**Background**

Farm contractors carry seed, fertiliser, spray tanks and supplies to fields that a vehicle can't reach or would damage. They want a heavy-payload, four-rotor agricultural drone that folds for transport in a pickup. It is sold through farm-machinery dealers, who also service it, at about 400 a year. It is a middle-priced working machine: cost matters, but less than days lost in the season.

**Goals**

- Carry 30 kg and hover with it for 10 minutes on no more than 7.5 kW.
- Give at least 1.6 times the take-off weight in thrust.
- Weigh no more than 40 kg with its battery, so that two people can lift it.
- Keep the turning rotors within a 3.5 m circle.
- Fold by hand, without tools, to 800 mm wide and 1,800 mm long. A glance must show whether each arm is locked.
- Let one person change the battery without tools.
- Stand on an 8 degree slope, open or while being folded.
- Take landings at three times its take-off weight.

**Constraints**

- Existing tanks and crates hang through the frame. Their bodies measure 270 mm across the aircraft and 250 mm along it. Their rims take four M4 screws, 330 mm apart across and 180 mm along.
- Payloads plug into an L-coded M12 socket to IEC 61076-2-111, with 51.8 V at 5 A and CAN.
- Dealers' chargers are for 51.8 V lithium packs.
- It works in dust, rain and fertiliser, and is rinsed after use.
- The maker has a general machine and assembly shop. Ordinary suppliers cover castings, forgings, sheet metal, plastics, rubber, composites, heat treatment, coatings, motors and electronics.

**Design reasoning**

## What 30 kg asks of the rotors

I allow 34 kg for the aircraft with its battery, so take-off mass is 64 kg, or 628 N. Each rotor lifts 157 N in hover. I size it for 290 N, which gives 4 × 290 / 628 = 1.85 times the weight.

That thrust sets the main load case: 290 N × 0.705 m = 204 N·m of bending at each arm's fold. A landing at three times the weight puts 64 × 9.81 × 3 / 4 = 471 N on each foot.

## Leaving the middle to the tank

| Choice | Taken | Alternative | Why it loses |
|---|---|---|---|
| Rotor | 1,118 mm | 900 mm | Hover power rises roughly as 1/diameter, to 9.3 kW |
| | | 1,250 mm | Rotors 1,276 mm apart leave 26 mm between tips |
| Frame | Two side beams, two crossbeams | Central hub | The tank hangs where the hub would be |
| Fold | Alongside the beams, on tilted pins | Straight down | The rotor is 705 mm from the fold, which is only 490 mm above ground |
| | | On upright pins | Front and rear tubes meet at one height |
| Battery | Upright, behind the tank | On top of the tank | It must come off at every tank change |

The beams leave 300 mm between them, and the bay is about 318 mm long. The payload's centre is 60 mm ahead of the rotor centre and the battery's 177.5 mm behind it. Their moments nearly cancel: 30 × 60 = 1,800 kg·mm against 10.4 × 177.5 = 1,846. The tank's rim rests on the beams, so its weight doesn't hang on the four screws.

## Two arms in one place

Each fold pin leans 9 degrees about its arm. Front arms rise as they fold back, and rear arms sink as they fold forward. The folded tubes pass with about 24 mm between them and snap into clips on the beams.

The tube is carbon, 45 mm outside and 41 mm inside. At the mouth of its root, 605 mm from the rotor, it sees 290 × 605 / 2,781 mm³ = 63 MPa. The milled root turns on a 12 mm shoulder screw in two lined bushes, whose middles are 31 mm apart. Without help from the stop, each takes 204 / 0.031 = 6.6 kN, or about 50 MPa, and slides only when someone folds the arm.

A lever and an adjustable stud push the root onto its stop. Shut, the lever stands 4.6 degrees past centre. I estimate 1.5 kN of push, where flight asks 0.6 kN. A sprung catch bites 3 mm into the root and holds the lever even if the stud is slack. On a shut lever, its thumb pad lies about level with the back if the catch is home and some 4 mm deeper if not, which is the visible sign.

## Motor, shaft and blades

| Rotor | Needed | Available |
|---|---|---|
| Hover, 2,500 rpm | 6.3 N·m | 8 N·m rated |
| Full thrust, 3,350 rpm | 12 N·m | 14 N·m peak |

The motor drives the propeller directly. Its winding gives 110 rpm a volt, so top speed needs 3,350 / 110 = 30 V before losses, which a sagging pack can still supply. Two 6001 bearings carry a 12 mm hardened shaft. Air rises through the mount and base and leaves through the bell; water drains the same way.

A blade pulls about 6 kN at top speed. On its 14 mm bush, 12 mm long, that is 36 MPa. A long spin test with damp blades must show that the nylon lasts. Blades are moulded as a core and then a skin, so that neither is thick enough to sink. Friction holds them at rest, and spin straightens them.

## Materials and processes at 400 a year

| Pieces | Material | Process and what it asks |
|---|---|---|
| Side beams | 6061-T6 box | Sawn, jig-drilled; access holes face the screws |
| Crossbeams | 6061-T6 profile | Sawn; screw ports run the whole length |
| Seats, roots, levers, leg sockets | 6061-T6 | Milled; inside corners suit the cutter |
| Motor mounts | 6061-T6 profile | Sawn, milled, drilled |
| Motor bases, bells | 6061-T6 | Turned, then drilled or milled |
| Motor shafts | 420 stainless | Turned, hardened, ground; relief under the head |
| Lock studs and pins | 42CrMo4 | Turned, tempered |
| Skids | 6061-T6 tube | Bent soft, then aged |
| Cradle, straps, radar and controller plates | 5052-H32 | Laser-cut; bent where needed |
| Controller cases, hangers, crossbars | 6063-T6 | Sawn from profile or tube |
| Blades, clips, tees, rails | PA6-GF30 | Moulded with draft |
| Covers; trays | ASA; PC-ABS V0 | Moulded; side holes in trays are drilled |
| Feet; gaskets | EPDM; silicone | Rubber moulding |

The covers carry sealing ribs and screw bosses inside. Thermoforming would need these added as separate pieces, so I accept the cost of moulds. Exposed aluminium is anodised against fertiliser.

## Power and leads

The bought 14-cell pack holds 51.8 V × 30 Ah = 1,554 Wh. Ten minutes at 7.5 kW uses 1,250 Wh, or 80 %. Hover draws 7,500 / 51.8 = 145 A; full thrust draws about 436 A from a sagged pack. The battery plug is rated at 300 A, with 500 A peaks.

One rear board feeds the rear arms. Cable pairs inside the side beams feed two front boards, one for each front arm. Each arm holds two 8 AWG cores and a CAN lead, laid in waves that pay out at the fold. Nylon liners keep them off the metal. Every power pole has its own 13 mm plug, so a finished harness passes the 20.6 mm liners at the fold.

Stators, magnet rings, speed controllers, flight electronics, camera, radar, bearings, carbon tubes and fasteners are also bought.

## Building and servicing it

The frame comes first, with its seats and clips. Landing gear, battery cradle and the two electronics trays follow. Each arm arrives as a unit with its motor and controller, then gets its pivot screw and lock. Cables, covers, propellers and battery come last.

A propeller comes off with four M4 screws. The covers lift off with no lead attached. The battery slides down two rails set 5 mm off its middle, so it seats only one way round. Two thumb buttons beside its handle release it.

## Check against the brief

The lock flags and lock switches that I ask for below are still missing from the model that follows. It can't be released without them, nor before the short-circuit test.

| Target | Verdict |
|---|---|
| 30 kg; tank body and screw pattern | Interfaces met: 270 × 250 mm body in a 300 × 318 mm bay, M4 holes 330 × 180 mm apart; full load to be flown |
| 10 minutes hover, 7.5 kW | To be tested: the pack holds enough, but the shafts take 4 × 6.3 N·m × 262 rad/s = 6.6 kW, so the drives must be 88 % efficient |
| 1.6 times thrust | 1.85 by calculation; to be tested |
| 40 kg | 34 kg estimated; to be weighed |
| 3.5 m circle | Met: 2,000 + 1,118 = 3,118 mm |
| Folded 800 × 1,800 mm | Met: about 700 × 1,575 mm, over the folded blades |
| Tool-free fold, visible lock | Fold met, with levers set to open at 50 N; visible lock missed, as its sign is small, black on black. It needs a bright flag that stands out until lever and catch are both home; how the two move it has to be worked out |
| Tool-free battery change | Met; the pack weighs 10.4 kg |
| 8 degree slope | Not shown: the hardest case below leaves 361 − 342 = 19 mm, on estimated masses. To be weighed and tilted, whichever side is folded first and with or without the battery; if it tips, the skids' loops and rear feet must reach further back |
| Landing at three times the weight | A foot stands 125 mm out from the top of its leg, which sees about 471 × 125 / 770 mm³ = 76 MPa, or twice that if only two feet land, against a yield of about 240 MPa; whole gear to be tested |
| Payload socket, 51.8 V charging | Socket (M12 L, 12 A, with CAN) and pack voltage (14 × 3.7 V) met; 5 A not yet, as the outlet's 5 A fuse may blow under a steady 5 A and must become 7.5 A; charging to be tested |
| Dust, rain, fertiliser, rinsing | Electronics tubs have gaskets and membrane vents, but the motors are open for cooling; to be tested. Catch pins, frame dowels, and the motors' circlips and wave washers are plain spring steel, which would rust, and must be stainless |
| Middle price | Not costed; pieces, moulds and assembly must be priced at 400 a year before release |

On each side the front arm must fold before the rear one; otherwise the order is free. The hardest case is both front arms folded first, with the battery out. I estimate that the folded front arms then pull back with 2 × 1.22 kg·m and the open rear ones with 2 × 2.04, against 0.14 from the frame. That puts the centre of mass 6.4 / 23.6 = 0.27 m behind the rotor centre, and it is about 0.51 m up. On 8 degrees its plumb line falls 270 + 510 × tan 8° = 342 mm back. Feet on skids that bend straight up into the legs would bear to 250 mm at most, and it would tip backward even on level ground. So each skid runs on past its legs and loops back up to them, and the rear feet bear to 361 mm. Forward and sideways there is more to spare. The loops add 0.3 kg.

Other hazards stay open. Four rotors leave no spare if one fails, so the flight controller must be set up to keep the aircraft inside a mapped area, which takes in the way to the field, and the operator must keep people out of it and out of a strip round it as wide as the aircraft can travel while it falls. The buyer has still to be asked whether that is enough without a parachute. The arm feeds have no fuses of their own, because a blown one would bring the aircraft down; they rely on the battery's protection. Whether that cuts off a short in an arm before an 8 AWG core burns has to be tested. No switch tells the flight controller that an arm is unlocked. Each lock needs a sealed one, wired to its arm's speed controller, which must have an input for it and report it by CAN: the flight controller has only one socket free, and the nose grommets have no free hole. Where each switch sits, so that only a lever and a catch that are both home close it, has to be worked out. No motor may start until lever and catch are home on all four arms, but the switches must never stop one in flight.

design.py (build123d, millimetres) builds the pieces and their assembly, and ends with product, the parts list, where each made piece names the folder of its shop programs. Its other words: bodies: what moves as one, the first standing still; joins: how the copies of a body hold; joints: a tree, each at 0 in the pose drawn; stops: copies that meet at the end of a range; loops: pins that close a linkage; followers: pushed along until they touch; springs: their two ends; cables: drawn only; order: each copy with the way it comes from, and how far; show: about six seconds of the product at work; limbs: a latch, tab or flap that bends as part of its piece; carries: the load of its use; yearly: how many are made in a year; spec: the ratings, loads, sizes and flows of such a product; drives: what moves each axis; tools: tool points with their payload; balances: it walks, flies, swims or balances. Part 1 of 4:

FILE: design.py
"""Folding quadrotor for a 30 kg payload. The nose points to +y."""

import functools
import math

from build123d import *


def sin(a): return math.sin(math.radians(a))
def cos(a): return math.cos(math.radians(a))
def tan(a): return math.tan(math.radians(a))


# ---- Layout
MOTOR_X, MOTOR_Y, ARM_Z = 770, 638, 490
ARM_HEADING = 35  # off the x axis
ARM_L = 705  # fold pin to rotor shaft
TUBE_D, TUBE_BORE = 45, 41
CORNERS = {"front right": (1, 1), "front left": (-1, 1), "rear left": (-1, -1), "rear right": (1, -1)}
SIDES = (1, -1)

# ---- Frame
BEAM_X, BEAM_W, BEAM_H, BEAM_WALL = 165, 30, 60, 4
BEAM_IN, BEAM_OUT = BEAM_X - BEAM_W / 2, BEAM_X + BEAM_W / 2
BEAM_BOTTOM, BEAM_TOP = ARM_Z - BEAM_H / 2, ARM_Z + BEAM_H / 2
CROSS_Y = {1: 296, -1: -250}  # front and rear crossbeam
CROSS_FRONT = CROSS_Y[1] + BEAM_W / 2
BEAM_FRONT, BEAM_REAR = CROSS_FRONT + 5, CROSS_Y[-1] - BEAM_W  # the rear end is mitred to let the cables out
CROSS_WALL, CROSS_ROOF, PORT_Y, PORT_Z, PORT_BOSS = 2.5, 5.5, 9, 20, 12  # a screw port in each corner of the crossbeam's profile
PORTS = [(sy * PORT_Y, sz * PORT_Z) for sy, sz in CORNERS.values()]
DOWEL_PORTS, DOWEL_D, DOWEL_L, DOWEL_DEEP = PORTS[::2], 8, 10, 6.5  # hollow dowels round two screws square each joint and take the frame's twist
BACKING = (30, 51, 4)  # the plate under the four heads, inside the side beam
WINDOW_Y, WINDOW_D = 236, 25  # cable way from each seat into its beam
# Nylon liners keep the cables off the metal at the fold. Outside, bore, flange across, and both ends from the flange's seat
WINDOW_LINER, ROOT_LINER, LINER_FLANGE_T = (24.8, 20.6, 29, -4.5, 18.5), (29.8, 25, 44.6, -8.3, 1.5), 1.5
TRAY_SCREW_X = 60
PAYLOAD_Y, PAYLOAD_PITCH = 60, 180  # a tank or crate rests on the beams, held by four M4 screws

# ---- Arm fold and its lock: x along the arm, -y the side that it folds to, z along the pin
HINGE_ROLL = 9  # lifts the front arms and lowers the rear ones as they fold
PIVOT, LEVER_PIN, ROOT_PIN = (0, -31), (37, 41), (58, 41)
LEVER_CRANK = (100, -8)  # the long pin, from the lever's own: the lever shuts 4.6 degrees past centre
# The stud is turned until the lever takes 50 N at its tip to open; it then pushes with 1.5 kN, and flight asks 0.6 kN of it.
LINK_L = math.hypot(LEVER_PIN[0] + LEVER_CRANK[0] - ROOT_PIN[0], LEVER_CRANK[1])
LINK_SLANT = math.degrees(math.asin(LEVER_CRANK[1] / LINK_L))
SEAT_SLANT = math.degrees(math.atan(tan(ARM_HEADING) * cos(HINGE_ROLL)))
FOLD = 90 + SEAT_SLANT  # the arm then lies along the beam
CRANK_L, FOLDED_PIN = math.hypot(*LEVER_CRANK), Vector(PIVOT) + (Vector(ROOT_PIN) - Vector(PIVOT)).rotate(Axis.Z, -FOLD)
LOCK_SWING = sum(math.degrees(math.acos((CRANK_L ** 2 + LINK_L ** 2 - (Vector(pin) - Vector(LEVER_PIN)).length ** 2) / (2 * CRANK_L * LINK_L)))
                 for pin in (ROOT_PIN, FOLDED_PIN))  # of the link in its lever, while the arm folds
STOP_X, COLLAR_END, SLEEVE_END = 26, 67, 100
COLLAR, COLLAR_R, SLEEVE_D = 56, 6, 50
KNUCKLE_R, KNUCKLE_H = 13, 42
LUG_R, LUG_H, FORK_GAP, FORK_FLOOR = 8, 22, 10, 31
TUBE_SEAT_X, ROOT_WAY_D, ROOT_SCREW_X = 36, 30, 50
ROOT_SPOT_D, ROOT_SPOT_DEEP = 10, 1  # sinks the two screws, whose tips end in the tube's wall
# A sprung safety catch in the lever clicks into a notch at the end of the root's lug, and holds the lever past centre even with a slack stud.
LUG_TOP, NOTCH_Y, NOTCH_DEEP = 35, (26, 31), 3.5
CATCH_PIN, CATCH_PIN_D, CATCH_H, CATCH_FORK, CATCH_HUB_R = (61, 5), 4, 22, 11, 3.8  # on the lever
CATCH_BITE, CATCH_PLAY, CATCH_LIFT, CATCH_WINDOW = 3, 0.4, 15, (33.5, 53.5)
SPRING_X, SPRING_FOOT, SPRING_SEAT_D = 12, -2, 7  # from the catch's pin
SPRING_WIRE, SPRING_D, SPRING_COILS, SPRING_L, SPRING_FREE = 0.5, 6, 4, 7.5, 11.5
SEAT_H, SEAT_BOSS_R, SEAT_ENDS, SEAT_BACK = 62, 15, (-42, 75), -36
PIVOT_BORE, LEVER_BORE, TUBE_SEAT_D = 12, 6, 45.2  # H7 for two ISO 7379 shoulder screws; bond gap
SEAT_SLOT_H, SEAT_SLOT_FLOOR, SEAT_SLOT_END = 44.2, -15, 50
SEAT_SCREWS = [(180, 20), (180, -10), (274, 18), (274, -20)]  # y, and z from the beam's middle, at the front right
BUSH_D, BUSH_L, BUSH_FLANGE_D, BUSH_FLANGE_T = 14, 12, 20, 1
HORN_H, HORN_BUSH = 20, (8, 8, 12, 1)  # outside, length, flange across and thick
LEVER_H, LEVER_GAP, LEVER_BACK, LEVER_WEB, LEVER_L, LEVER_WINDOW = 30, 22.4, 12, 2.5, 122, 15
PIN_D, PIN_PLAY, PIN_FLATS, PIN_FLAT_L = 10, 0.05, 8, 11
STUD_AF, STUD_THREAD, STUD_RELIEF_D, STUD_HOLE = 8, (-5, 13), 4.6, (13, 10)
CLIP_Y = {1: 142, -1: -107}  # the front clips hang down, the rear ones stand up
CLIP_RISE = {1: 54, -1: 48}  # from the beam's middle to the tube
CLIP_W, CLIP_T, CLIP_WALL, CLIP_SCREWS = 28, 4, 3, (8, -16)
CLIP_SLANT, CLIP_CATCH = 5, {1: 28, -1: 20}  # the tube comes in at this slant; the far and the near jaw reach so many degrees past its middle, and hold it with 40 N
JAW_T, JAW_ROOT, JAW_GIVE = {1: 3, -1: 2.2}, {1: (-22, 11), -1: (-12, -21)}, {1: 8, -1: 5.5}  # the long jaw is the thicker; where each bends, and by how many degrees

# ---- Propulsion unit: origin on the tube's axis under the shaft, x outward
MOUNT_X, MOUNT_TOP, MOUNT_W, MOUNT_WALL, WING_T = (-46, 48), 25.5, 74, 3.5, 4.5
EAR_T, EAR_Z, SLIT, CLAMP_Z, CLAMP_SCREWS = 7, -36, 2, -31, (-34, 0, 34)
MOTOR_SCREWS = [(x, y) for x in (-16, 16) for y in (-31, 31)]
BASE_WINDOW_R, BASE_WINDOW_D = 31, 10  # cooling air comes up through the motor's base
AIR_WAY_Y, WING_HOLE_D = (6, 22.5), 9  # it is fed by two grooves along the mount's top, open at both ends, and a hole in each wing
KEY_SCREW_Z, KEY_HOLE_D = 8, 4.1  # an M4 screw through the mount into the tube sets the rotor upright and at its distance
MOTOR_D, YOKE_T, YOKE_Z, MOTOR_TOP = 105, 2, (34, 61), 66
STATOR_D, STATOR_BORE, STACK_Z, SLOTS, POLES, AIR_GAP = 96, 40, (35.5, 57.5), 36, 42, 0.5
BASE_D, BASE_TOP, POST_TOP = 80, 31.5, 54.5
SHAFT_D, BEARING_D, BEARING_W, BEARING_Z = 12, 28, 8, (29, 46)  # two 6001 bearings with C3 clearance
BEARING_SEAT_D, SLIDING_SEAT_D = 27.98, 28.02  # N7 for the lower bearing, which takes the thrust; the upper one slides in its seat
WAVE_WASHER = (23, 27.6, 0.3, 1.4)  # under the upper bearing: bore, outside, sheet, height as fitted
SHAFT_HEAD_D, SHAFT_HEAD_H, SHAFT_END = 18, 3, 26.5
BELL_HUB_D, BELL_HUB_Z, BELL_T = 38, 56, 3.5
VENT_R, VENT_D, VENTS = 45.5, 4, 24
BAND_D, BAND_TOP, RIM_VENTS, RIM_VENT_W = 102, 64, 12, 10  # the groove under the bell's top, and the slits in it
# Each phase is a tail of the winding, 8 mm2, with a crimped ring lug that an M5 screw draws onto a terminal of the speed controller.
PHASE_PITCH, PHASE_Z, COIL_END_X, POST_X, SLEEVED_D = 13, 29, -44, -87, 6
PHASE_Y = (-PHASE_PITCH, 0, PHASE_PITCH)
RING_W, RING_T, RING_HOLE, BARREL_X, BARREL_D, BARREL_BORE = 9, 1.2, 5.3, (9.3, 17.8), 7, 4.5  # JIS C 2805, 8 mm2, narrow tongue; the barrel from the screw
SHRINK_D, SHRINK_X = 7.8, (12.8, 19.3)  # its heat-shrink sleeve covers what stands out of the boot
TERMINAL_X, TERMINAL, TERMINAL_BAR_T, TERMINAL_PLAY, LOCK_WASHER = -70.5, (13, 9, 5.5), 2.5, 0.2, (9.2, 1.2)
TERMINAL_TOP = PHASE_Z + BARREL_D / 2 - RING_T
HUB_SCREWS = [(x, y) for x in (-9.5, 9.5) for y in (-9.5, 9.5)]
NECK_D, HUB_Z, CLAMP_W, CLAMP_END_R, PROP_CAP_T = 36, (78, 85), 34, 17, 5
BLADE_PIVOT, BLADE_ROOT_R, BLADE_ROOT_T, BLADE_WASHER_T, BLADE_SWING = 39, 18, 12, 2, 94
BLOCK_L = 2 * (BLADE_PIVOT - BLADE_ROOT_R - 1)
BLADE_PIN_D = 10  # the shoulder of an ISO 7379 screw, whose lock nut sets the friction
BLADE_BUSH_D, BLADE_BUSH_BORE, BLADE_BUSH_GROOVE = 14, 10.1, (13, 3)  # moulded into the root, which pulls with 6 kN at top speed
BLADE_Z = HUB_Z[1] + BLADE_WASHER_T + BLADE_ROOT_T / 2
PROP_CAP_Z = 2 * BLADE_Z - HUB_Z[1]
# From the pivot: leading edge, trailing edge, thickness, pitch angle, and how far the section slims toward its tail.
# The sections are thick and carry their mass well forward, so that the blade neither twists up nor flutters below 4000 rpm
BLADE_ROWS = [(16, 17.4, -17.4, 11.6, 0, 0), (45, 18.5, -22, 11.4, 5, 0.3), (70, 20, -38, 10.6, 12, 0.75), (95, 22, -51, 10, 15, 0.92), (145, 22, -47, 9.5, 14, 0.92),
              (270, 20, -37, 8, 11, 0.92), (395, 18, -27, 5.7, 8.5, 0.92), (495, 15, -19, 3.2, 7, 0.92), (520, 5, -16, 2.2, 6.5, 0.92)]
# A blade is moulded in two shots, a core and then a skin over it, so that neither is thick enough to sink
CORE_END, CORE_SHARE, CORE_COVER = 370, 0.42, 3  # its length from the pivot, its share of the thickness, the skin before its edge
TOP_RPM = 3350  # 290 N a rotor at 12 N m; with its payload it hovers at 2500 rpm and 6.3 N m
PROP_TURN = (90, 80, 95, 85)  # each propeller as it stands, from its arm
ESC_X, ESC_Z, ESC_ROOM_Z, ESC_WALL, ESC_SADDLE_R = (-177, -79), (13, 45), (27.5, 42.5), 2.5, 24
ESC_PORT, ESC_WAY_X, ESC_WAY_D, ESC_BOARD_Z = (18.5, 20), -164, 20, 37  # the power plugs pass this way one by one
ESC_PLATE_T, ESC_PLATE_TOP, ESC_CAP_T, ESC_SCREW_X = 2, 50, 3, -133  # the screw in the roof draws the transistors against it
TROUGH_L, TROUGH_Z, TROUGH_WALL, TROUGH_RIM = 21, (23.5, 25.2, 43), 2.2, (1, 2.5)  # the lead guard's three cells, open above: underside, floor and top
TROUGH_HALF = (3 * PHASE_PITCH + TROUGH_WALL) / 2
BOOT_T, BOOT_SKIRT_Z, BOOT_GRIP = 2, 36, 0.3  # a silicone boot hooks under the rim and closes round the barrels
STRAP_T, STRAP_W, STRAP_SCREWS, STRAP_SCREW_Z = 1.5, 30, (-150, -105), 19
STRAP_X = sum(STRAP_SCREWS) / 2
# The strap is two like halves. Two screws draw their ears together under the tube, which pulls the case onto its pad with 500 N;
# the gap between the ears takes up 1.6 mm, and squeeze, hole play and forming ask 0.85 mm.
STRAP_WRAP, STRAP_FLAT, STRAP_BEND_R, STRAP_EAR_Z, STRAP_CORNER_R = 75, 2, 1.5, -34.5, 2
STRAP_BOLTS = [(x, -30) for x in (-8, 8)]
STRAP_BEND = Vector(TUBE_D / 2 + STRAP_T + STRAP_BEND_R, -STRAP_FLAT).rotate(Axis.Z, -STRAP_WRAP)  # the centre of an ear's bend
STRAP_EAR_Y = STRAP_BEND.X - STRAP_BEND_R  # its outer face
PAD_X, PAD_W, PAD_T = (-152, -83), 17, 1.8
LENS_X, LENS_SIZE = -107, (26, 22, 3)
END_CAP_D, END_CAP_L, END_CAP_T, ARM_LAMP_D = 50, 15, 3, 20
CAP_SCREW = (SLIT / 2 + EAR_T / 2, CLAMP_Z)  # into the end of one ear

# ---- Landing gear
LEG_D, LEG_WALL, LEG_BEND_R, LEG_LEAN, SKID_Z = 25, 2, 60, 14, 25  # the legs lean out along the diagonals; the tube is bent soft, then aged to T6
LEG_SPLAY = (BEAM_BOTTOM - SKID_Z) * tan(LEG_LEAN) * cos(45)
SKID_X, SKID_Y = BEAM_X + LEG_SPLAY, (CROSS_Y[1] + CROSS_Y[-1]) / 2
SOCKET_D, SOCKET_BORE, SOCKET_L, SOCKET_FLOOR, SOCKET_SCREW, LEG_SCREW = 32, 25.2, 42, 6, 33, 26
LEAD_WAY_D = 8  # passes a signal lead with its plug; the radar's runs down inside a leg
LEG_KNEE, SKID_CORNER = 282, 640  # down the leg, and from the skid's middle: it runs on past its legs and loops back to their knees, which sets the feet far out
FOOT_D, FOOT_L, FOOT_Y = 50, 36, (395, -349)
BAR_D, BAR_WALL, BAR_Z = 16, 1.5, 247
BAR_ALONG_LEG = (BEAM_BOTTOM - BAR_Z) / cos(LEG_LEAN)
BAR_HALF = BEAM_X + (BEAM_BOTTOM - BAR_Z) * tan(LEG_LEAN) * cos(45) - 15
BAR_SLANT = math.degrees(math.asin(sin(LEG_LEAN) * cos(45)))
TEE_WALL, TEE_L, TEE_BRANCH, TEE_GAP, TEE_BOSS_H, TEE_GRIP_H = 3, 52, 40, 0.6, 7.5, 9
TEE_SCREWS = [(19, 19), (21, -12), (-18, 0)]
RADAR_SIZE, RADAR_PLATE, SADDLE_X, SADDLE_SCREW, SADDLE_W, SADDLE_H = (84, 46, 20), (98, 54, 2.5), 36, 14, 12, 7.5

# ---- Battery and its cradle
BATTERY_W, BATTERY_D, BATTERY_Y, BATTERY_Z = 210, 111, -177.5, (297.5, 522, 560)
CRADLE_IN, CRADLE_T, CRADLE_R, CRADLE_Y, CRADLE_LOWER_Y = 115, 2.5, 3, (-230, -82), -102
CRADLE_SLOTS, CRADLE_SLOT_Z = [(-117, 10), (-147, 24), (-207, 24)], (325, 452)  # middle, width
FLANGE_TOP, FLOOR_SCREWS = 319, [(-220, 311), (-112, 311)]  # the floor is screwed on: too deep a U for the brake
HANGER_Y, HANGER_L, HANGER_H, HANGER_SCREW_Z = (-94, -206), 24, 48, 19
HANGER_W = BEAM_IN - CRADLE_IN - CRADLE_T
RAIL_W, RAIL_T, RAIL_Z, RAIL_SCREWS, RAIL_POINT = 18, 14, (312, 512), (330, 390, 445), 28
RAIL_Y, GROOVE_FLARE = BATTERY_Y - 5, (6, 30)  # off the pack's middle, so that it seats one way round only; its grooves open out below
# A sprung latch in each side of the pack hooks into a window of the rail. Each hand takes one end of the handle, and its thumb presses the button there.
# A button's 12 mm draw the barb back by 5 mm; its bite and the pack's play ask 3.5 mm.
LATCH_Z, LATCH_WINDOW, LATCH_BITE, LATCH_PLAY = 470, (12, 14), 3, (0.3, 0.9)  # its ledge slopes: the play at its root and at its tip
LATCH_ROOT, LATCH_W, LATCH_T, LATCH_ROOM, BARB_W, BUTTON_W, LATCH_GAP = 340, 14, 8, 12, 10, 24, 2
HANDLE_Y, HANDLE_W, HANDLE_T = BATTERY_Y - 4, 36, 10
FINGER_WELL, SWITCH_Y, SWITCH_D = (146, 88, 32), -256, 12  # under the handle, and 26 mm clear on both sides of it; the pack's switch
HEAD_Z, HEAD_SCREW, PANEL_W = 532, (94, 548), 160  # the underside of the head over the plug; screws in the head; the sunk panel of each broad face

# ---- Covers and what they hide
WALL, DRAFT = 2.5, 2
NOSE_PLAN = [(188, 236, 18), (188, 327, 16), (153, 378, 16), (80, 384, 12), (58, 397, 16)]  # right half: x, y, radius
NOSE_Z, NOSE_SHOULDER, NOSE_EAVE = (465, 567), 140, 527
HUMP_W, HUMP_REAR, HUMP_TOP = 94, 272, 586
SCOOP_W, SCOOP_Y = 190, 272  # the deck falls away toward the payload bay
NUB_AT, NUB_D, NUB_TOP = (147, 286), 30, 574
CAMERA_SIZE, CAMERA_Y = (80, 34), (373, 416)
TAIL_PLAN = [(113, -346, 20), (188, -303, 18), (188, -205, 14), (108, -205, 14), (108, -234, 6)]
TAIL_Z, TAIL_EAR_X, TAIL_EAR_Z = (457, 527), (86, 120, 170), (560, 540)  # the ears fall toward the tail
TAIL_LAMP, TAIL_LAMP_Z, TAIL_SEAM_X = (30, 13), 478, 102
# everything below, to the end of the sizes, lies under the covers
TUB = {1: (124, 251, 367, 537), -1: (118, -333, -268, 514)}  # half width, rear, front and rim of each tray's sealed tub
FLOOR_Z = {1: 466, -1: BEAM_BOTTOM - WALL}
TUB_R, RIM_T, GASKET_W, GASKET_GRIP, GASKET_TOP, SQUEEZE = 14, 1.8, 7, 4, 2.5, 0.5
WELLS = {1: [(106, 274, 551), (54, 379, 551)], -1: [(135, -277, 533), (131, -321, 526)]}  # x, y, top
INSERT_L, PLUG_GAP, SEAL_SQUEEZE = 6, 2.5, 0.7
TAB_FRONT, RIB_X, RIB_H, RIB_T = -236, (18, 52, 68), 8, 1.8  # under the tail tray, where it takes the gasket's push
ROOF_SCREWS, ROOF_BOSS_D = [(x, CROSS_Y[-1] - PORT_Y) for x in (-66, 0, 66)], 9  # draw the tail cover's roof down on its gasket, into the crossbeam
FITTING_HOLE, VENT_AT = 10, {1: (-30, 515), -1: (60, 497)}  # a membrane vent in each tub: the barometer reads the open air
RADIO_AERIAL, RADIO_AERIAL_AT = (44, 10, 1), (88, 513)  # two, slanted opposite ways, on the nose tub's front wall
AERIAL_D, AERIAL_H, AERIAL_TOP, AERIAL_LEAD_Y = 21, 9, NUB_TOP - WALL - 1.5, NUB_AT[1] + 8  # the satellite aerials stand free of the cover, which lifts off with no lead on it
MAST_D, MAST_AT, MAST_ROOT, MAST_RIB_TOP = 16, (NUB_AT[0], NUB_AT[1] - 2.5), (TUB[1][0], 276), 532  # each on a mast of the nose tray, ribbed to its tub
PAYLOAD_SOCKET_AT, PANEL_THREAD, PANEL_NUT = (-92, 340), (16, 1.5, 10), (19, 2.8)  # an M12 socket to IEC 61076-2-111, looking down out of the nose tub's floor
PAYLOAD_FLANGE, M12_DEEP, M12_CORE_D = (20, 4), 9, 8.4
BOARD_Y, BOARD_TOP, BOARD_T = {1: 340, -1: -300}, 480, 3.2
BOARD_Z = BOARD_TOP - BOARD_T
REAR_BOARD, REAR_BOARD_HOLES = (124, 56), [(x, y) for x in (-26, 26) for y in (-22, 2)]
FRONT_BOARD, FRONT_BOARD_X, FRONT_BOARD_HOLES = (54, 46), 35, [(-21, -17), (-21, 17)]
POWER_X, POWER_Y, POWER_PITCH, POWER_PIN = 46, 11.5, 11, 5  # 150 A sockets: their pins, and the two side by side
POWER_SOCKET, BULLET_X, BULLET_Z = (10, 21, 28), (16, 34), (7, 21)  # its block; its mouth and the plugs' backs; the return and the plus pole
BULLET_D, BULLET_NOSE_D = 13, 10  # a plug for each pole, so that they pass every cable way; they are of opposite gender and can't be swapped
PLUG_Y, PLUG_SIZE, PLUG_TOP, PLUG_PINS, PLUG_PIN = -282, (64, 14), 543, (-20, 20), 8  # battery plug, 500 A peak
DATA_CONTACTS, DATA_CONTACT_D, DATA_PINS, DATA_PIN = (57, 5, 2, 2), 1.4, (-1.25, 1.25), 0.8  # the pack's CAN pair, each contact doubled; their two pins in the board
PLUG_ROOM, PLUG_DEEP = 4, 16  # the pack stands on the cradle's floor, clear of the plug's top; the depth of its contacts
PLUG_SCREWS, SPACER_D = [(x, z) for x in (-26, 26) for z in (486, 499)], 8  # it is screwed to the rear crossbeam, on spacers through the tub's wall
BLADE_CONTACTS = (4.5, 12, 1.6)  # pitch, count, thickness
GROMMET_HOLE, GROMMET_T = 25, 2.5
POWER_D, SIGNAL_D = 6.3, 3  # 8 AWG silicone cores; screened leads of two to six cores
CORE_LANE, CORE_HIGH = 3.6, (-5.4, 1.8)  # in the bundle: the two pairs side by side, each with its plus above its return
LANES = {-1: (-4.4, 7.2), 0: (0, 7.6), 1: (4.4, 7.2)}  # the signal leads lie on the cores: outward, high
ARM_AMPS, OUTLET_AMPS = 120, 5  # the speed controller's limit, where full thrust takes 109 A from a pack sagged to 44 V; the fuse of each front board's outlet
GAUGE_AT, LAMP_OUTLET_AT, OUTLET_AT = (-14, -3.3), (14, -20), (-12, 0)  # small sockets on the boards
CONTROLLER, MODULE, MODULE_X, AVIONICS_Y, SOCKET_PITCH = (72, 46, 18), (48, 32, 14), 68, (280, 272), 9
SIGNAL_PLUG, SOCKET_DEEP = (6.2, 4.2, 7), 4  # 7.5 across its corners
SHELF_Z = BEAM_TOP + WALL
TAIL_LAMP_Y = TAIL_PLAN[0][1] + (TAIL_LAMP_Z - TAIL_Z[0]) * tan(DRAFT)
TAIL_LENS, LAMP_STUB_Z = (38, 20, 3), 4.5  # the lens is on the cover, the lamp behind it on the tub, through whose wall its stub takes the lead
CAMERA_Z, CAMERA_SCREWS = FLOOR_Z[1] + WALL + CAMERA_SIZE[1] / 2, [(-16, 382), (16, 382)]

LOW, HIGH = (Align.CENTER, Align.CENTER, Align.MIN), (Align.CENTER, Align.CENTER, Align.MAX)
TAP_DRILL = {3: 2.5, 4: 3.3, 5: 4.2, 6: 5, 8: 6.8}
LEAD_IN = 0.5  # chamfer at the mouth of a bore
CLEAR = {3: 3.4, 4: 4.5, 5: 5.5, 6: 6.6, 8: 9}


# ---- Places
def point(place, *p):
    return (place * Pos(*p)).position


def way(place, *v):
    return point(place, *v) - place.position


def facing(at, up):
    return Plane(Vector(at), z_dir=Vector(up)).location


def arm_place(sx, sy):
    return Pos(sx * MOTOR_X, sy * MOTOR_Y, ARM_Z) * Rot(0, 0, math.degrees(math.atan2(sy * sin(ARM_HEADING), sx * cos(ARM_HEADING))))


def hinge_place(sx, sy):
    return arm_place(sx, sy) * Pos(-ARM_L, 0, 0) * Rot((0 if sx == sy else 180) - sx * HINGE_ROLL, 0, 0)


def seat_place(sx, sy):
    return hinge_place(sx, sy) * Pos(*PIVOT) * Rot(0, 0, -SEAT_SLANT)


def pin_place(sx, sy, at):
    """On a pin of the hinge, with z upward."""
    return hinge_place(sx, sy) * Pos(*at) * Rot(0 if sx == sy else 180, 0, 0)


def clip_place(sx, end):
    """On the folded arm of the other end: x outward, y away from the beam, z along the tube."""
    folded = hinge_place(sx, -end) * Pos(*PIVOT) * Rot(0, 0, -FOLD) * Pos(0, -PIVOT[1])
    along = way(folded, 1, 0, 0)
    at = folded.position + along * ((CLIP_Y[end] - folded.position.Y) / along.Y)
    return Plane(at, x_dir=(sx, 0, 0), z_dir=along * sx).location


def socket_place(sx, sy):
    return Pos(sx * BEAM_X, CROSS_Y[sy], BEAM_BOTTOM) * Rot(0, 0, math.degrees(math.atan2(sy, sx)))


def leg_place(sx, sy):
    """At the top of a leg, with z up along it."""
    return socket_place(sx, sy) * Rot(0, -LEG_LEAN, 0)


def skid_place(sx):
    return Pos(sx * SKID_X, SKID_Y, SKID_Z) * Rot(0, 0, 90 - 90 * sx)


def tee_place(sx, sy):
    """Where the crossbar meets a leg: y up the leg, x toward the bar."""
    up = way(leg_place(sx, sy), 0, 0, 1)
    normal = Vector(-sx, 0, 0).cross(up).normalized()
    return Plane(point(leg_place(sx, sy), 0, 0, -BAR_ALONG_LEG), x_dir=up.cross(normal), z_dir=normal).location


CLIP_REACH = clip_place(1, 1).position.X - BEAM_OUT
BAR_Y = {end: tee_place(1, end).position.Y for end in SIDES}


# ---- Sketching and drilling aids
def rounded(corners, plane=Plane.XY):
    """A polygon through (x, y) or (x, y, radius)."""
    with BuildSketch() as outline:
        Polygon(*[c[:2] for c in corners], align=None)
        for x, y, r in (c for c in corners if len(c) > 2 and c[2]):
            fillet(outline.vertices().sort_by_distance((x, y, 0))[0], r)
    face = outline.face()
    return plane * (face if face.normal_at().Z > 0 else -face)


def polar(radius, angle):
    return radius * cos(angle), radius * sin(angle)


def both_sides(half):
    return half + [(-c[0], *c[1:]) for c in reversed(half)]


def wrapped(circles, plane=Plane.XY):
    """The outline of a band laid anticlockwise round circles (x, y, radius); a negative radius is a hollow."""
    runs = []
    for (x0, y0, r0), (x1, y1, r1) in zip(circles, circles[1:] + circles[:1]):
        out = math.degrees(math.atan2(y1 - y0, x1 - x0) - math.acos((r0 - r1) / math.hypot(x1 - x0, y1 - y0)))
        runs.append((Vector(x0 + r0 * cos(out), y0 + r0 * sin(out)), Vector(x1 + r1 * cos(out), y1 + r1 * sin(out))))
    with BuildSketch() as outline:
        with BuildLine():
            for (a, b), (c, _) in zip(runs, runs[1:] + runs[:1]):
                Line(a, b)
                if (c - b).length > 1e-6:
                    TangentArc(b, c, tangent=b - a)
        make_face()
    face = outline.face()
    return plane * (face if face.normal_at().Z > 0 else -face)


def hole(at, along, d, depth, tap_depth=0):
    """A drilled hole; with tap_depth, d is its thread."""
    drilled = {"at": list(at), "along": list(along), "d": TAP_DRILL[d] if tap_depth else d, "depth": depth}
    return drilled | {"tap": d, "tap_depth": tap_depth} if tap_depth else drilled


def drills(holes):
    """The room that these holes take."""
    rooms = []
    for h in holes:
        r, mouth, neck = h["d"] / 2, h.get("tap", h["d"]) / 2, h.get("tap_depth", 0)
        steps = [(mouth, -neck), (r, -neck)] if neck else []
        with BuildPart() as room:
            revolve(rounded([(0, 0), (mouth, 0), *steps, (r, -h["depth"]), (0, -h["depth"] - r * tan(31))], Plane.XZ), Axis.Z)
        rooms.append(facing(h["at"], -Vector(h["along"])) * room.part)
    return rooms


def mouths(part, *bores, axis=Axis.Z):
    """The outer ends of the bores of these diameters."""
    ends = [part.edges().filter_by(GeomType.CIRCLE).filter_by(lambda e: e.is_closed and abs(2 * e.radius - d) < 0.01).group_by(axis) for d in bores]
    return [e for levels in ends for e in levels[0] + levels[-1]]


def creases(part, above):
    """The sharp edges that lie higher than a level."""
    sides = {}
    for face in part.faces():
        for edge in face.edges():
            sides.setdefault(edge, []).append(face.normal_at(edge @ 0.5))
    return [e for e, n in sides.items() if len(n) == 2 and n[0].get_angle(n[1]) > 8 and (e @ 0.5).Z > above]


# ---- Frame
def seat_screws(sx, sy):
    return [Vector(sx * BEAM_OUT, sy * y, ARM_Z + sy * z) for y, z in SEAT_SCREWS]


def clip_screws(sx, end):
    return [point(clip_place(sx, end), -CLIP_REACH, y - CLIP_RISE[end], 0) for y in CLIP_SCREWS]


def side_beam_holes():
    wall = lambda at, along, d, tap: hole(at, along, d, BEAM_WALL + 1 + 2 * tap, tap * (BEAM_WALL + 2))
    outer = lambda y, z, d, tap=False: wall((BEAM_W / 2, y, z), (-1, 0, 0), d, tap)
    inner = lambda y, z, d, tap=False: wall((-BEAM_W / 2, y, z), (1, 0, 0), d, tap)
    flange = lambda y, up, d, tap=False: wall((0, y, up * BEAM_H / 2), (0, 0, -up), d, tap)
    holes = [inner(y, up * HANGER_SCREW_Z, 4, tap=True) for y in HANGER_Y for up in SIDES]
    holes += [flange(PAYLOAD_Y + s * PAYLOAD_PITCH / 2, 1, 4, tap=True) for s in SIDES]
    for end in SIDES:
        for y, z in PORTS:  # each screw draws one wall against the crossbeam, and passes whole through the other
            holes += [inner(CROSS_Y[end] + y, z, DOWEL_D if (y, z) in DOWEL_PORTS else CLEAR[6]), outer(CROSS_Y[end] + y, z, 10.5)]
        for p in seat_screws(1, end):
            holes += [outer(p.Y, p.Z - ARM_Z, CLEAR[6])] + [inner(p.Y, p.Z - ARM_Z, 10.5)] * (p.Y > CROSS_Y[-1])
        holes += [outer(end * WINDOW_Y, 0, WINDOW_D), *(outer(p.Y, p.Z - ARM_Z, 4, tap=True) for p in clip_screws(1, end))]
        holes += [flange(CROSS_Y[end] - end * SOCKET_SCREW, up, d) for up, d in ((-1, CLEAR[5]), (1, 9))]
    return holes + [flange(CROSS_Y[1], -1, LEAD_WAY_D)]


def make_right_beam():
    with BuildPart() as beam:
        with BuildSketch(Plane.XZ.offset(-BEAM_FRONT)):
            RectangleRounded(BEAM_W, BEAM_H, 1)
            Rectangle(BEAM_W - 2 * BEAM_WALL, BEAM_H - 2 * BEAM_WALL, mode=Mode.SUBTRACT)
        extrude(amount=BEAM_FRONT - BEAM_REAR + BEAM_W)
        split(bisect_by=Plane((0, BEAM_REAR, 0), z_dir=(1, 1, 0)))
        add(drills(side_beam_holes()), mode=Mode.SUBTRACT)
    return beam.part


def make_left_beam():
    with BuildPart() as beam:
        add(make_right_beam().mirror(Plane.YZ))
    return beam.part


def crossbeam_section():
    w, roof, side, under = BEAM_W / 2 - CROSS_WALL, BEAM_H / 2 - CROSS_ROOF, PORT_Y - PORT_BOSS / 2, PORT_Z - PORT_BOSS / 2
    upper = [(w, under, 1.5), (side, under, 5), (side, roof, 2)]
    with BuildSketch() as section:
        RectangleRounded(BEAM_W, BEAM_H, 1)
        add(rounded(both_sides([(y, -z, r) for y, z, r in upper[::-1]] + upper)), mode=Mode.SUBTRACT)
        with Locations(*PORTS):
            Circle(TAP_DRILL[6] / 2, mode=Mode.SUBTRACT)
    return section.sketch


def crossbeam_holes(end):
    """The nose tray lies on the front crossbeam, the tail tray under the rear one."""
    holes = [h for s in SIDES for h in (
        *(hole((s * BEAM_IN, *p), (-s, 0, 0), 6, 22, 19) for p in PORTS),
        *(hole((s * BEAM_IN, *p), (-s, 0, 0), DOWEL_D, DOWEL_DEEP) for p in DOWEL_PORTS),
        hole((s * (BEAM_X - SOCKET_SCREW), 0, BEAM_H / 2), (0, 0, -1), CLEAR[5], BEAM_H + 1),
        hole((s * TRAY_SCREW_X, 0, end * BEAM_H / 2), (0, 0, -end), 4, 10, 7.5))]
    if end < 0:
        holes += [hole((x, y - CROSS_Y[end], BEAM_H / 2), (0, 0, -1), 4, 11, 10.5) for x, y in ROOF_SCREWS]
        holes += [hole((x, s * BEAM_W / 2, z - ARM_Z), (0, -s, 0), d, CROSS_WALL + 1) for x, z in PLUG_SCREWS for s, d in ((-1, CLEAR[4]), (1, 8))]
    return holes


def crossbeam(end):
    with BuildPart() as beam:
        extrude(Plane.YZ * crossbeam_section(), BEAM_IN, both=True)
        add(drills(crossbeam_holes(end)), mode=Mode.SUBTRACT)
    return beam.part


def make_crossbeam():
    return crossbeam(1)


def make_rear_crossbeam():
    return crossbeam(-1)


def backing_outline():
    with BuildSketch() as outline:
        RectangleRounded(*BACKING[:2], 2)
        with Locations(*PORTS):
            Circle(CLEAR[6] / 2, mode=Mode.SUBTRACT)
    return outline.sketch


def make_backing_plate():
    with BuildPart() as plate:
        extrude(backing_outline(), BACKING[2])
    return plate.part


def liner(outside, bore, flange, low, high):
    """A flanged sleeve with round lips, drawn from its flange toward both ends."""
    def lip(z):
        slope = abs(z) * tan(0.7)
        return [(bore / 2 + slope, z, 1.2), (outside / 2 - slope, z, 0.3)]
    upper = [(outside / 2, LINER_FLANGE_T), *lip(high)[::-1]] if high > LINER_FLANGE_T else lip(high)[:1]
    with BuildPart() as sleeve:
        revolve(rounded([(bore / 2, 0), *lip(low), (outside / 2, 0), (flange / 2, 0), (flange / 2, LINER_FLANGE_T), *upper], Plane.XZ), Axis.Z)
    return sleeve.part


def make_window_liner():
    return liner(*WINDOW_LINER)


def make_root_liner():
    return liner(*ROOT_LINER)


def on_seat(x, y):
    """A point of the hinge in the seat's own axes, which stand on the fold pin, square to the beam."""
    return tuple(Vector(x - PIVOT[0], y - PIVOT[1]).rotate(Axis.Z, SEAT_SLANT))[:2]


SEAT_FOOT = Plane(seat_place(1, 1).inverse() * Plane.YZ.offset(BEAM_OUT).location)
LINER_SEAT = (WINDOW_LINER[2] + 1, LINER_FLANGE_T + 0.1)  # shuts the liner's flange in against the beam


def seat_holes():
    inward = SEAT_FOOT.z_dir
    return [hole(SEAT_FOOT.from_local_coords((WINDOW_Y, ARM_Z)), inward, WINDOW_D, 18),
            *(hole(SEAT_FOOT.from_local_coords((p.Y, p.Z)), inward, 6, 22, 20) for p in seat_screws(1, 1))]


def seat_outline():
    low, high = SEAT_ENDS
    top = (high - on_seat(STOP_X, 0)[1]) / cos(SEAT_SLANT)  # where the stop face reaches the seat's end
    return wrapped([(SEAT_BACK, low, 0), (SEAT_SLOT_FLOOR - 2, low + 5, 5), (0, 0, SEAT_BOSS_R), (*on_seat(STOP_X - 6, -16), 6), (*on_seat(STOP_X - 3, top - 4), 3), (SEAT_BACK, high, 0)])


def horn_outline():
    """The horn that carries the lever."""
    return wrapped([(*on_seat(STOP_X - 8, 20), 0), (*on_seat(STOP_X, 20), 0), (*on_seat(STOP_X + 5.2, LEVER_PIN[1] - LUG_R - 5), -5.2),
                    (*on_seat(*LEVER_PIN), LUG_R), (SEAT_BACK, SEAT_ENDS[1] + 3, 0), (SEAT_BACK, SEAT_ENDS[1] - 20, 0)])


def seat_slot():
    with BuildSketch(Plane.YZ.offset(SEAT_SLOT_FLOOR)) as slot:
        with Locations((SEAT_SLOT_END, 0)):
            RectangleRounded(SEAT_SLOT_END - SEAT_ENDS[0] + 20, SEAT_SLOT_H, 7, align=(Align.MAX, Align.CENTER))
    return slot.sketch


def make_right_seat():
    with BuildPart() as seat:
        extrude(seat_outline(), SEAT_H / 2, both=True)
        extrude(horn_outline(), HORN_H / 2, both=True)
        extrude(seat_slot(), 40, mode=Mode.SUBTRACT)
        split(bisect_by=SEAT_FOOT)
        Hole(PIVOT_BORE / 2)
        with Locations(on_seat(*LEVER_PIN)):
            Hole(HORN_BUSH[0] / 2)
        chamfer(mouths(seat.part, PIVOT_BORE, HORN_BUSH[0]), LEAD_IN)
        add(drills(seat_holes()), mode=Mode.SUBTRACT)
        with Locations(SEAT_FOOT.location * Pos(WINDOW_Y, ARM_Z)):
            Cylinder(LINER_SEAT[0] / 2, LINER_SEAT[1], align=LOW, mode=Mode.SUBTRACT)
    return seat.part


def make_left_seat():
    with BuildPart() as seat:
        add(make_right_seat().mirror(Plane.XY))
    return seat.part


def knuckle_outline():
    return wrapped([(*PIVOT, KNUCKLE_R), (COLLAR_END - 12, -COLLAR / 2 - 20, -20), (COLLAR_END - 6, -COLLAR / 2, 0), (COLLAR_END - 6, 0, 0), (STOP_X, 0, 0), (STOP_X - 6.5, -10, -6.5)])


def lug_outline(end=SLEEVE_END):
    """The fork for the short pin, which runs on along the sleeve to the safety catch."""
    half, foot = COLLAR / 2, ROOT_PIN[0] - 16
    return wrapped([(foot, half - 7, 0), (end, half - 7, 0), (end, LUG_TOP, 0), (ROOT_PIN[0] + LUG_R + 6.6, LUG_TOP + 6.5, -6.5), (*ROOT_PIN, LUG_R),
                    (ROOT_PIN[0] - LUG_R - 6.5, half + 6.5, -6.5), (foot, half, 0)])


def sleeve_outline(top=LUG_TOP):
    """The sleeve, blended into the lug's sides."""
    r, blend, side = SLEEVE_D / 2, 6.5, LUG_H / 2
    at = math.sqrt((r + blend) ** 2 - (side + blend) ** 2) + 0.01
    return wrapped([(0, 0, r), (at, -side - blend, -blend), (top, -side, 0), (top, side, 0), (at, side + blend, -blend)], Plane.YZ.offset(COLLAR_END))


def make_arm_root():
    with BuildPart() as root:
        with Locations(((STOP_X + COLLAR_END) / 2, 0)):
            Box(COLLAR_END - STOP_X, COLLAR, COLLAR)
        fillet(root.edges().filter_by(Axis.X), COLLAR_R)
        extrude(sleeve_outline(), SLEEVE_END - COLLAR_END)
        extrude(knuckle_outline(), KNUCKLE_H / 2, both=True)
        extrude(lug_outline(), LUG_H / 2, both=True)
        with Locations((ROOT_PIN[0], FORK_FLOOR)):
            Box(SLEEVE_END, 20, FORK_GAP, align=(Align.CENTER, Align.MIN, Align.CENTER), mode=Mode.SUBTRACT)
        with Locations((SLEEVE_END, sum(NOTCH_Y) / 2)):
            Box(2 * NOTCH_DEEP, NOTCH_Y[1] - NOTCH_Y[0], COLLAR, mode=Mode.SUBTRACT)
        with Locations(PIVOT):
            Hole(BUSH_D / 2)
        with Locations(ROOT_PIN):
            Hole(PIN_D / 2)
        chamfer(mouths(root.part, BUSH_D, PIN_D), LEAD_IN)
        with BuildSketch(Plane.YZ.offset(TUBE_SEAT_X - LINER_FLANGE_T)):
            Circle(TUBE_SEAT_D / 2)
        extrude(amount=SLEEVE_END, mode=Mode.SUBTRACT)
        chamfer(mouths(root.part, TUBE_SEAT_D, axis=Axis.X)[-1], LEAD_IN)
        with BuildSketch(Plane.YZ.offset(STOP_X - 8)):
            Circle(ROOT_WAY_D / 2)
        extrude(amount=20, mode=Mode.SUBTRACT)
        add(drills(root_holes()), mode=Mode.SUBTRACT)
        with Locations(*[(ROOT_SCREW_X, 0, s * COLLAR / 2) for s in SIDES]):
            Cylinder(ROOT_SPOT_D / 2, 2 * ROOT_SPOT_DEEP, mode=Mode.SUBTRACT)
    return root.part


def root_holes():
    return [hole((ROOT_SCREW_X, 0, s * COLLAR / 2), (0, 0, -s), 5, 12, 9) for s in SIDES]


def lever_outline():
    foot = COLLAR / 2 - LEVER_PIN[1]  # the lever shuts on the root's collar
    return wrapped([(0, 0, LUG_R), (20, foot + 4, 4), (27, foot + 4, 4), (54, -30, -20), (*LEVER_CRANK, 9), (LEVER_L - 3, 0, -7),
                    (LEVER_L - 2.5, LEVER_BACK - 2.5, 2.5), (16, LEVER_BACK - 10, 10)])


def lever_channel(end):
    """Between the lever's cheeks, from the open air before its pivot."""
    with BuildSketch(Plane.XZ) as channel:
        with Locations((end, 0)):
            RectangleRounded(end + 28, LEVER_GAP, 6.5, align=(Align.MAX, Align.CENTER))
    return channel.sketch


def lever_window():
    """In the lever's back, for the catch's thumb pad."""
    with BuildSketch(Plane.XZ) as window:
        with Locations((sum(CATCH_WINDOW) / 2, 0)):
            RectangleRounded(CATCH_WINDOW[1] - CATCH_WINDOW[0], LEVER_GAP, 3.1)
    return window.sketch


SPRING_HEAD = (CATCH_PIN[0] + SPRING_X, CATCH_PIN[1] + SPRING_FOOT + SPRING_L, 0)


def make_lock_lever():
    with BuildPart() as lever:
        extrude(lever_outline(), LEVER_H / 2, both=True)
        extrude(Pos(0, LEVER_BACK - LEVER_WEB) * lever_channel(LEVER_L + 10), 40, mode=Mode.SUBTRACT)
        extrude(lever_channel(LEVER_WINDOW), 20, both=True, mode=Mode.SUBTRACT)  # room for the horn
        extrude(lever_window(), -20, mode=Mode.SUBTRACT)
        with Locations(facing(SPRING_HEAD, (0, -1, 0))):
            Cylinder(SPRING_SEAT_D / 2, SPRING_L, align=LOW, mode=Mode.SUBTRACT)
        Hole(LEVER_BORE / 2)
        with Locations(LEVER_CRANK):
            Hole(PIN_D / 2)
        with Locations(CATCH_PIN):
            Hole(CATCH_PIN_D / 2)
        chamfer(mouths(lever.part, LEVER_BORE, PIN_D), LEAD_IN)
    return lever.part


def catch_outline():
    """About its pin. The pull on the nose passes through the pin, so that it can't turn the catch out."""
    tip, ledge = SLEEVE_END - CATCH_BITE - LEVER_PIN[0] - CATCH_PIN[0], NOTCH_Y[1] - CATCH_PLAY - LEVER_PIN[1] - CATCH_PIN[1]
    web, r = LEVER_BACK - LEVER_WEB - CATCH_PIN[1], 3.1
    nose = [(tip + CATCH_BITE, ledge + r, -r), (tip, ledge, 0), (tip, ledge - 1, 0), (tip + 3, ledge - 4, 0), (7.5, ledge - 2, 2)]  # its slope rides over the lug's end
    tail = [(9.5 + r, -CATCH_HUB_R - r, -r), (SPRING_X + 4, 1.3 - CATCH_HUB_R, 1.3), (7.1 + r, 2.6 - CATCH_HUB_R + r, -r)]
    stops = [(5, (web - 2 - 5 * sin(CATCH_LIFT)) / cos(CATCH_LIFT), 2), (-6, web - 2, 2)]  # on the lever's back, released and at rest
    pad = [(-8.5, web + r - 0.3, -r), (-13.5, web + 1.5, 1.5), (-23, web + 1.5, 1.5)]
    return wrapped([*nose, *tail, *stops, *pad, (0, 0, CATCH_HUB_R), (tip + CATCH_BITE, -7, -r)])


def make_safety_catch():
    with BuildPart() as catch:
        extrude(catch_outline(), CATCH_H / 2, both=True)
        with Locations((0, -CATCH_HUB_R)):
            Box(50, 20, CATCH_FORK, align=(Align.CENTER, Align.MAX, Align.CENTER), mode=Mode.SUBTRACT)  # it straddles the stud
        with Locations(facing((SPRING_X, SPRING_FOOT, 0), (0, 1, 0))):
            Cylinder(SPRING_SEAT_D / 2, SPRING_L, align=LOW, mode=Mode.SUBTRACT)
        Hole(CATCH_PIN_D / 2 + 0.1)
    return catch.part


def make_catch_spring():
    return ring(SPRING_D - 2 * SPRING_WIRE, SPRING_D, 0, SPRING_L)


def make_short_pin():
    with BuildPart() as pin:
        Cylinder((PIN_D - PIN_PLAY) / 2, LUG_H)
        chamfer(pin.edges().filter_by(GeomType.CIRCLE), LEAD_IN)
        Cylinder(6 / 2, 2 * PIN_D, rotation=(0, 90, 0), mode=Mode.SUBTRACT)  # M6
    return pin.part


def make_long_pin():
    with BuildPart() as pin:
        Cylinder((PIN_D - PIN_PLAY) / 2, LEVER_H)
        chamfer(pin.edges().filter_by(GeomType.CIRCLE), LEAD_IN)
        with GridLocations(PIN_FLATS + 2, 0, 2, 1):
            Box(2, PIN_D, PIN_FLAT_L, mode=Mode.SUBTRACT)
        Cylinder(CLEAR[4] / 2, 2 * PIN_D, rotation=(0, 90, 0), mode=Mode.SUBTRACT)
    return pin.part


STUD_END = LINK_L - PIN_FLATS / 2


def make_lock_stud():
    with BuildPart() as stud:
        with BuildSketch(Plane.XY.offset(STUD_THREAD[1])):
            RegularPolygon(STUD_AF / 2, 6, major_radius=False)
        extrude(amount=STUD_END - STUD_THREAD[1])
        start, end = STUD_THREAD
        revolve(rounded([(0, start), (2.3, start), (3, start + 0.7), (3, end - 2), (STUD_RELIEF_D / 2, end - 2), (STUD_RELIEF_D / 2, end), (0, end)], Plane.XZ), Axis.Z)  # M6 with its relief
        add(drills([hole((0, 0, STUD_END), (0, 0, -1), 4, *STUD_HOLE)]), mode=Mode.SUBTRACT)
    return stud.part


def clip_holes(end):
    return [hole((CLIP_T - CLIP_REACH + 1, y - CLIP_RISE[end], 0), (-1, 0, 0), CLEAR[4], 6) for y in CLIP_SCREWS]


def drafted(circles, height, draft):
    """A wrapped outline on the xy plane, drawn in by the draft as it rises or falls."""
    inset = abs(height) * tan(draft)
    smaller = wrapped([(x, y, r - inset) for x, y, r in circles], Plane.XY.offset(height))
    return Solid.make_loft([wrapped(circles).outer_wire(), smaller.outer_wire()], ruled=True)


def clip_pockets(end):
    back, low, r = -CLIP_REACH, -CLIP_RISE[end], TUBE_D / 2
    pocket = [(back + 5, low + 22, 2), (*polar(r + CLIP_WALL + 1.6, 225), 1.5), (0, 0, -r - CLIP_WALL), (*polar(r + CLIP_WALL + 0.9, 169), 0.8), (back + 5, low + 31, 2)]
    upper = Pos(0, 0, CLIP_W / 2) * drafted(pocket, (CLIP_WALL - CLIP_W) / 2, 1)
    return [upper, upper.mirror(Plane.XY)]


def stow_clip(end):
    r, back, low = TUBE_D / 2, -CLIP_REACH, -CLIP_RISE[end]

    def jaw(s, root):
        """From the hollow at its root to its tip, which flares out as a lead-in."""
        t = JAW_T[s]
        bend = polar(r + t + 2.02, CLIP_SLANT + s * (90 - CLIP_CATCH[s]))
        tip = (bend[0] + 8 * cos(CLIP_SLANT + 3 * s), bend[1] + 8 * sin(CLIP_SLANT + 3 * s))
        return [(*polar(r + t + 4.1, root), -4), (0, 0, r + t), (*bend, -2), (*tip, t / 2), (*bend, 2 + t)]
    outline = [(back + 1.5, low - 23.5, 1.5), (back + CLIP_T - 1.5, low - 23.5, 1.5), (back + CLIP_T + 3, low + 13.5, -3),
               *jaw(-1, 243), (0, 0, -r), *jaw(1, 150)[::-1], (back + 6, low + 30, 6)]
    with BuildPart() as clip:
        add([drafted(outline, s * CLIP_W / 2, 0.6) for s in SIDES])
        add(clip_pockets(end), mode=Mode.SUBTRACT)
    return clip.part


def make_front_clip():
    with BuildPart() as clip:
        add(stow_clip(1))
        add(drills(clip_holes(1)), mode=Mode.SUBTRACT)
    return clip.part


def make_rear_clip():
    with BuildPart() as clip:
        add(stow_clip(-1))
        add(drills(clip_holes(-1)), mode=Mode.SUBTRACT)
    return clip.part

# ---- Landing gear
SOCKET_TOP = Plane(Rot(0, LEG_LEAN, 0))  # the beams' underside, seen from a leg


def socket_flange():
    return wrapped([(0, 0, SOCKET_D / 2 + 1), *((-24, s * SOCKET_SCREW * sin(45), 7.5) for s in SIDES)], Plane.XY.offset(-SOCKET_FLOOR))


def socket_holes():
    return [*(hole(SOCKET_TOP.from_local_coords(polar(SOCKET_SCREW, a)), -SOCKET_TOP.z_dir, 5, 17, 15) for a in (135, 225)),
            hole((0, SOCKET_D / 2, -LEG_SCREW), (0, -1, 0), CLEAR[4], SOCKET_D + 1)]


def make_leg_socket():
    with BuildPart() as socket:
        extrude(socket_flange(), 20)
        split(bisect_by=SOCKET_TOP, keep=Keep.BOTTOM)
        with BuildSketch(Plane.XY.offset(-SOCKET_FLOOR)):
            Circle(SOCKET_D / 2)
            Circle(SOCKET_BORE / 2, mode=Mode.SUBTRACT)
        extrude(amount=SOCKET_FLOOR - SOCKET_L)
        chamfer(socket.edges().group_by(Axis.Z)[0].sort_by(SortBy.RADIUS)[0], LEAD_IN)
        Hole(LEAD_WAY_D / 2)
        add(drills(socket_holes()), mode=Mode.SUBTRACT)
    return socket.part


def skid_path():
    """Leg top, knee, two corners, knee, leg top, all in one plane."""
    own = skid_place(1).inverse()
    front, rear = ([*(point(own * leg_place(1, end), 0, 0, -down) for down in (SOCKET_FLOOR, LEG_KNEE)), Vector(0, end * SKID_CORNER, 0)] for end in SIDES)
    return front + rear[::-1]


def skid_holes():
    holes = []
    for end in SIDES:
        leg, tee = (skid_place(1).inverse() * place(1, end) for place in (leg_place, tee_place))
        holes += [hole(point(leg, 0, LEG_D / 2, -LEG_SCREW), way(leg, 0, -1, 0), CLEAR[4], LEG_D + 1),
                  hole(point(tee, LEG_D / 2, LEG_D / 2 * tan(BAR_SLANT), 0), way(tee, -1, 0, 0), LEAD_WAY_D, 4)]
    return holes


def make_skid():
    with BuildPart() as skid:
        with BuildLine() as path:
            corners = skid_path()
            start = corners[0]
            for before, at, after in zip(corners, corners[1:], corners[2:]):
                into, out = (at - before).normalized(), (after - at).normalized()
                reach = LEG_BEND_R * tan(into.get_angle(out) / 2)
                Line(start, at - into * reach)
                start = at + out * reach
                TangentArc(at - into * reach, start, tangent=into)
            Line(start, corners[-1])
        with BuildSketch(Plane(path.line @ 0, z_dir=path.line % 0)):
            Circle(LEG_D / 2)
            Circle(LEG_D / 2 - LEG_WALL, mode=Mode.SUBTRACT)
        sweep()
        add(drills(skid_holes()), mode=Mode.SUBTRACT)
    return skid.part


def make_foot():
    r, half = FOOT_D / 2, FOOT_L / 2
    grooves = [c for z in (-6, 6) for c in ((r, z - 2, 0.8), (r - 2.5, z - 1, 0.6), (r - 2.5, z + 1, 0.6), (r, z + 2, 0.8))]
    with BuildPart() as foot:
        revolve(rounded([(LEG_D / 2 - 0.25, -half), (r, -half, 6), *grooves, (r, half, 6), (LEG_D / 2 - 0.25, half)], Plane.XZ), Axis.Z)
    return foot.part


def crossbar_holes():
    return [hole((0, 0, -BAR_D / 2), (0, 0, 1), LEAD_WAY_D, 4)]


def make_crossbar():
    with BuildPart() as bar:
        with BuildSketch(Plane.YZ):
            Circle(BAR_D / 2)
            Circle(BAR_D / 2 - BAR_WALL, mode=Mode.SUBTRACT)
        extrude(amount=BAR_HALF, both=True)
        add(drills(crossbar_holes()), mode=Mode.SUBTRACT)
    return bar.part


def tee_tubes(more, run_out=0):
    """The leg and the bar, larger by more."""
    with BuildPart() as tubes:
        Cylinder(LEG_D / 2 + more, TEE_L + 2 * run_out, rotation=(90, 0, 0))
        with Locations(Rot(0, 0, BAR_SLANT) * Rot(0, 90, 0)):
            Cylinder(BAR_D / 2 + more, TEE_BRANCH + run_out, align=LOW)
    return tubes.part


def tee_half(hole_d, boss_h):
    with BuildPart() as half:
        add(tee_tubes(TEE_WALL))
        extrude(rounded([(-24, -6, 4), (-8, -20), (8, -24), (27, -17, 5), (36, 0), (34, 14), (22, 26, 5), (8, 24), (-8, 20), (-24, 6, 4)]), TEE_WALL)
        with Locations(*TEE_SCREWS):
            Cone(4.3, 4, boss_h, align=LOW)
        split(bisect_by=Plane.XY.offset(TEE_GAP / 2))
        for end in (Pos(0, TEE_L / 2) * Rot(0, 0, 90), Pos(0, -TEE_L / 2) * Rot(0, 0, -90), Rot(0, 0, BAR_SLANT) * Pos(TEE_BRANCH, 0)):
            with Locations(end * Rot(0, -1.5, 0)):  # draft on the three ends
                Box(5, 34, 40, align=(Align.MIN, Align.CENTER, Align.CENTER), mode=Mode.SUBTRACT)
        add(tee_tubes(0, 5), mode=Mode.SUBTRACT)
        with Locations(*TEE_SCREWS):
            Cone(hole_d / 2, hole_d / 2 + 0.1, boss_h, align=LOW, mode=Mode.SUBTRACT)
    return half.part


def make_tee_cap():
    return tee_half(3.9, TEE_BOSS_H)


def make_tee_body():
    with BuildPart() as body:
        add(tee_half(2.7, TEE_GRIP_H).mirror(Plane.XY))
    return body.part


RADAR_SCREWS = [(sx * SADDLE_X, sy * SADDLE_SCREW) for sx in SIDES for sy in SIDES]


def make_radar_saddle():
    r = BAR_D / 2
    with BuildPart() as saddle:
        with Locations((0, 0, r)):
            Cylinder(r + WALL, SADDLE_W, rotation=(0, 90, 0))
        extrude(rounded([(x * SADDLE_W / 2, y * (r + WALL)) for x, y in CORNERS.values()]), r)
        with BuildSketch():
            SlotCenterToCenter(2 * SADDLE_SCREW, SADDLE_W, rotation=90)
        extrude(amount=3)
        with GridLocations(0, 2 * SADDLE_SCREW, 1, 2):
            Cone(4.2, 4, SADDLE_H, align=LOW)
        with BuildSketch():
            RectangleRounded(SADDLE_W, 60, 1)
        extrude(amount=30, taper=1, mode=Mode.INTERSECT)
        split(bisect_by=Plane.XY.offset(0.5))  # the screws draw it onto the bar
        add(saddle_room(), mode=Mode.SUBTRACT)
        with GridLocations(0, 2 * SADDLE_SCREW, 1, 2):
            Hole(CLEAR[3] / 2)
    return saddle.part


def saddle_room():
    with BuildPart() as room:
        extrude(wrapped([(0, BAR_D / 2, BAR_D / 2), (-BAR_D / 2 - 0.3, -1, 0), (BAR_D / 2 + 0.3, -1, 0)], Plane.YZ), SADDLE_W, both=True)
    return room.part


def make_radar_plate():
    with BuildPart() as plate:
        with BuildSketch():
            RectangleRounded(*RADAR_PLATE[:2], 6)
            Circle(LEAD_WAY_D / 2, mode=Mode.SUBTRACT)
            with Locations(*RADAR_SCREWS):
                Circle(CLEAR[3] / 2, mode=Mode.SUBTRACT)
        extrude(amount=RADAR_PLATE[2])
    return plate.part


# ---- Battery cradle
def hanger_section():
    with BuildSketch() as section:
        RectangleRounded(HANGER_W, HANGER_H, 1.5)
        with GridLocations(0, 15, 1, 2):
            SlotOverall(HANGER_W - 10, 11, mode=Mode.SUBTRACT)
    return section.sketch


def hanger_holes():
    return [hole((-HANGER_W / 2, 0, up * HANGER_SCREW_Z), (1, 0, 0), CLEAR[4], HANGER_W + 1) for up in SIDES]


def make_hanger():
    with BuildPart() as hanger:
        extrude(Plane.XZ * hanger_section(), HANGER_L / 2, both=True)
        add(drills(hanger_holes()), mode=Mode.SUBTRACT)
    return hanger.part


CRADLE_BOTTOM, CRADLE_TOP, CRADLE_OUT = BATTERY_Z[0] - CRADLE_T, ARM_Z + HANGER_H / 2, CRADLE_IN + CRADLE_T


def make_cradle_side():
    """Flat, with x along the aircraft and y up."""
    (rear, front), low = CRADLE_Y, BATTERY_Z[0] + CRADLE_R + 1
    with BuildPart() as side:
        with BuildSketch():
            add(rounded([(rear, low, 2), (CRADLE_LOWER_Y, low, 2), (CRADLE_LOWER_Y, BEAM_BOTTOM - 14, 10), (front, BEAM_BOTTOM + 4, 6), (front, CRADLE_TOP, 4), (rear, CRADLE_TOP, 4)]))
            for y, width in CRADLE_SLOTS:
                with Locations((y, sum(CRADLE_SLOT_Z) / 2)):
                    SlotOverall(CRADLE_SLOT_Z[1] - CRADLE_SLOT_Z[0], width, rotation=90, mode=Mode.SUBTRACT)
            with Locations(*[(y, ARM_Z + up * HANGER_SCREW_Z) for y in HANGER_Y for up in SIDES], *FLOOR_SCREWS):
                Circle(CLEAR[4] / 2, mode=Mode.SUBTRACT)
            with Locations(*[(RAIL_Y, z) for z in RAIL_SCREWS]):
                Circle(4 / 2, mode=Mode.SUBTRACT)
        extrude(amount=CRADLE_T)
    return side.part


def floor_flange(low):
    """One flange of the cradle's floor, in y and z, down to a level."""
    with BuildSketch() as flange:
        add(rounded([(CRADLE_Y[0], low), (CRADLE_LOWER_Y, low), (CRADLE_LOWER_Y, FLANGE_TOP, 4), (CRADLE_Y[0], FLANGE_TOP, 4)]))
        with Locations(*FLOOR_SCREWS):
            Circle(CLEAR[4] / 2, mode=Mode.SUBTRACT)
    return flange.sketch


def floor_window():
    with BuildSketch() as window:
        with Locations((0, (CRADLE_Y[0] + CRADLE_LOWER_Y) / 2 - 6)):
            RectangleRounded(170, 70, 12)  # drains the floor
    return window.sketch
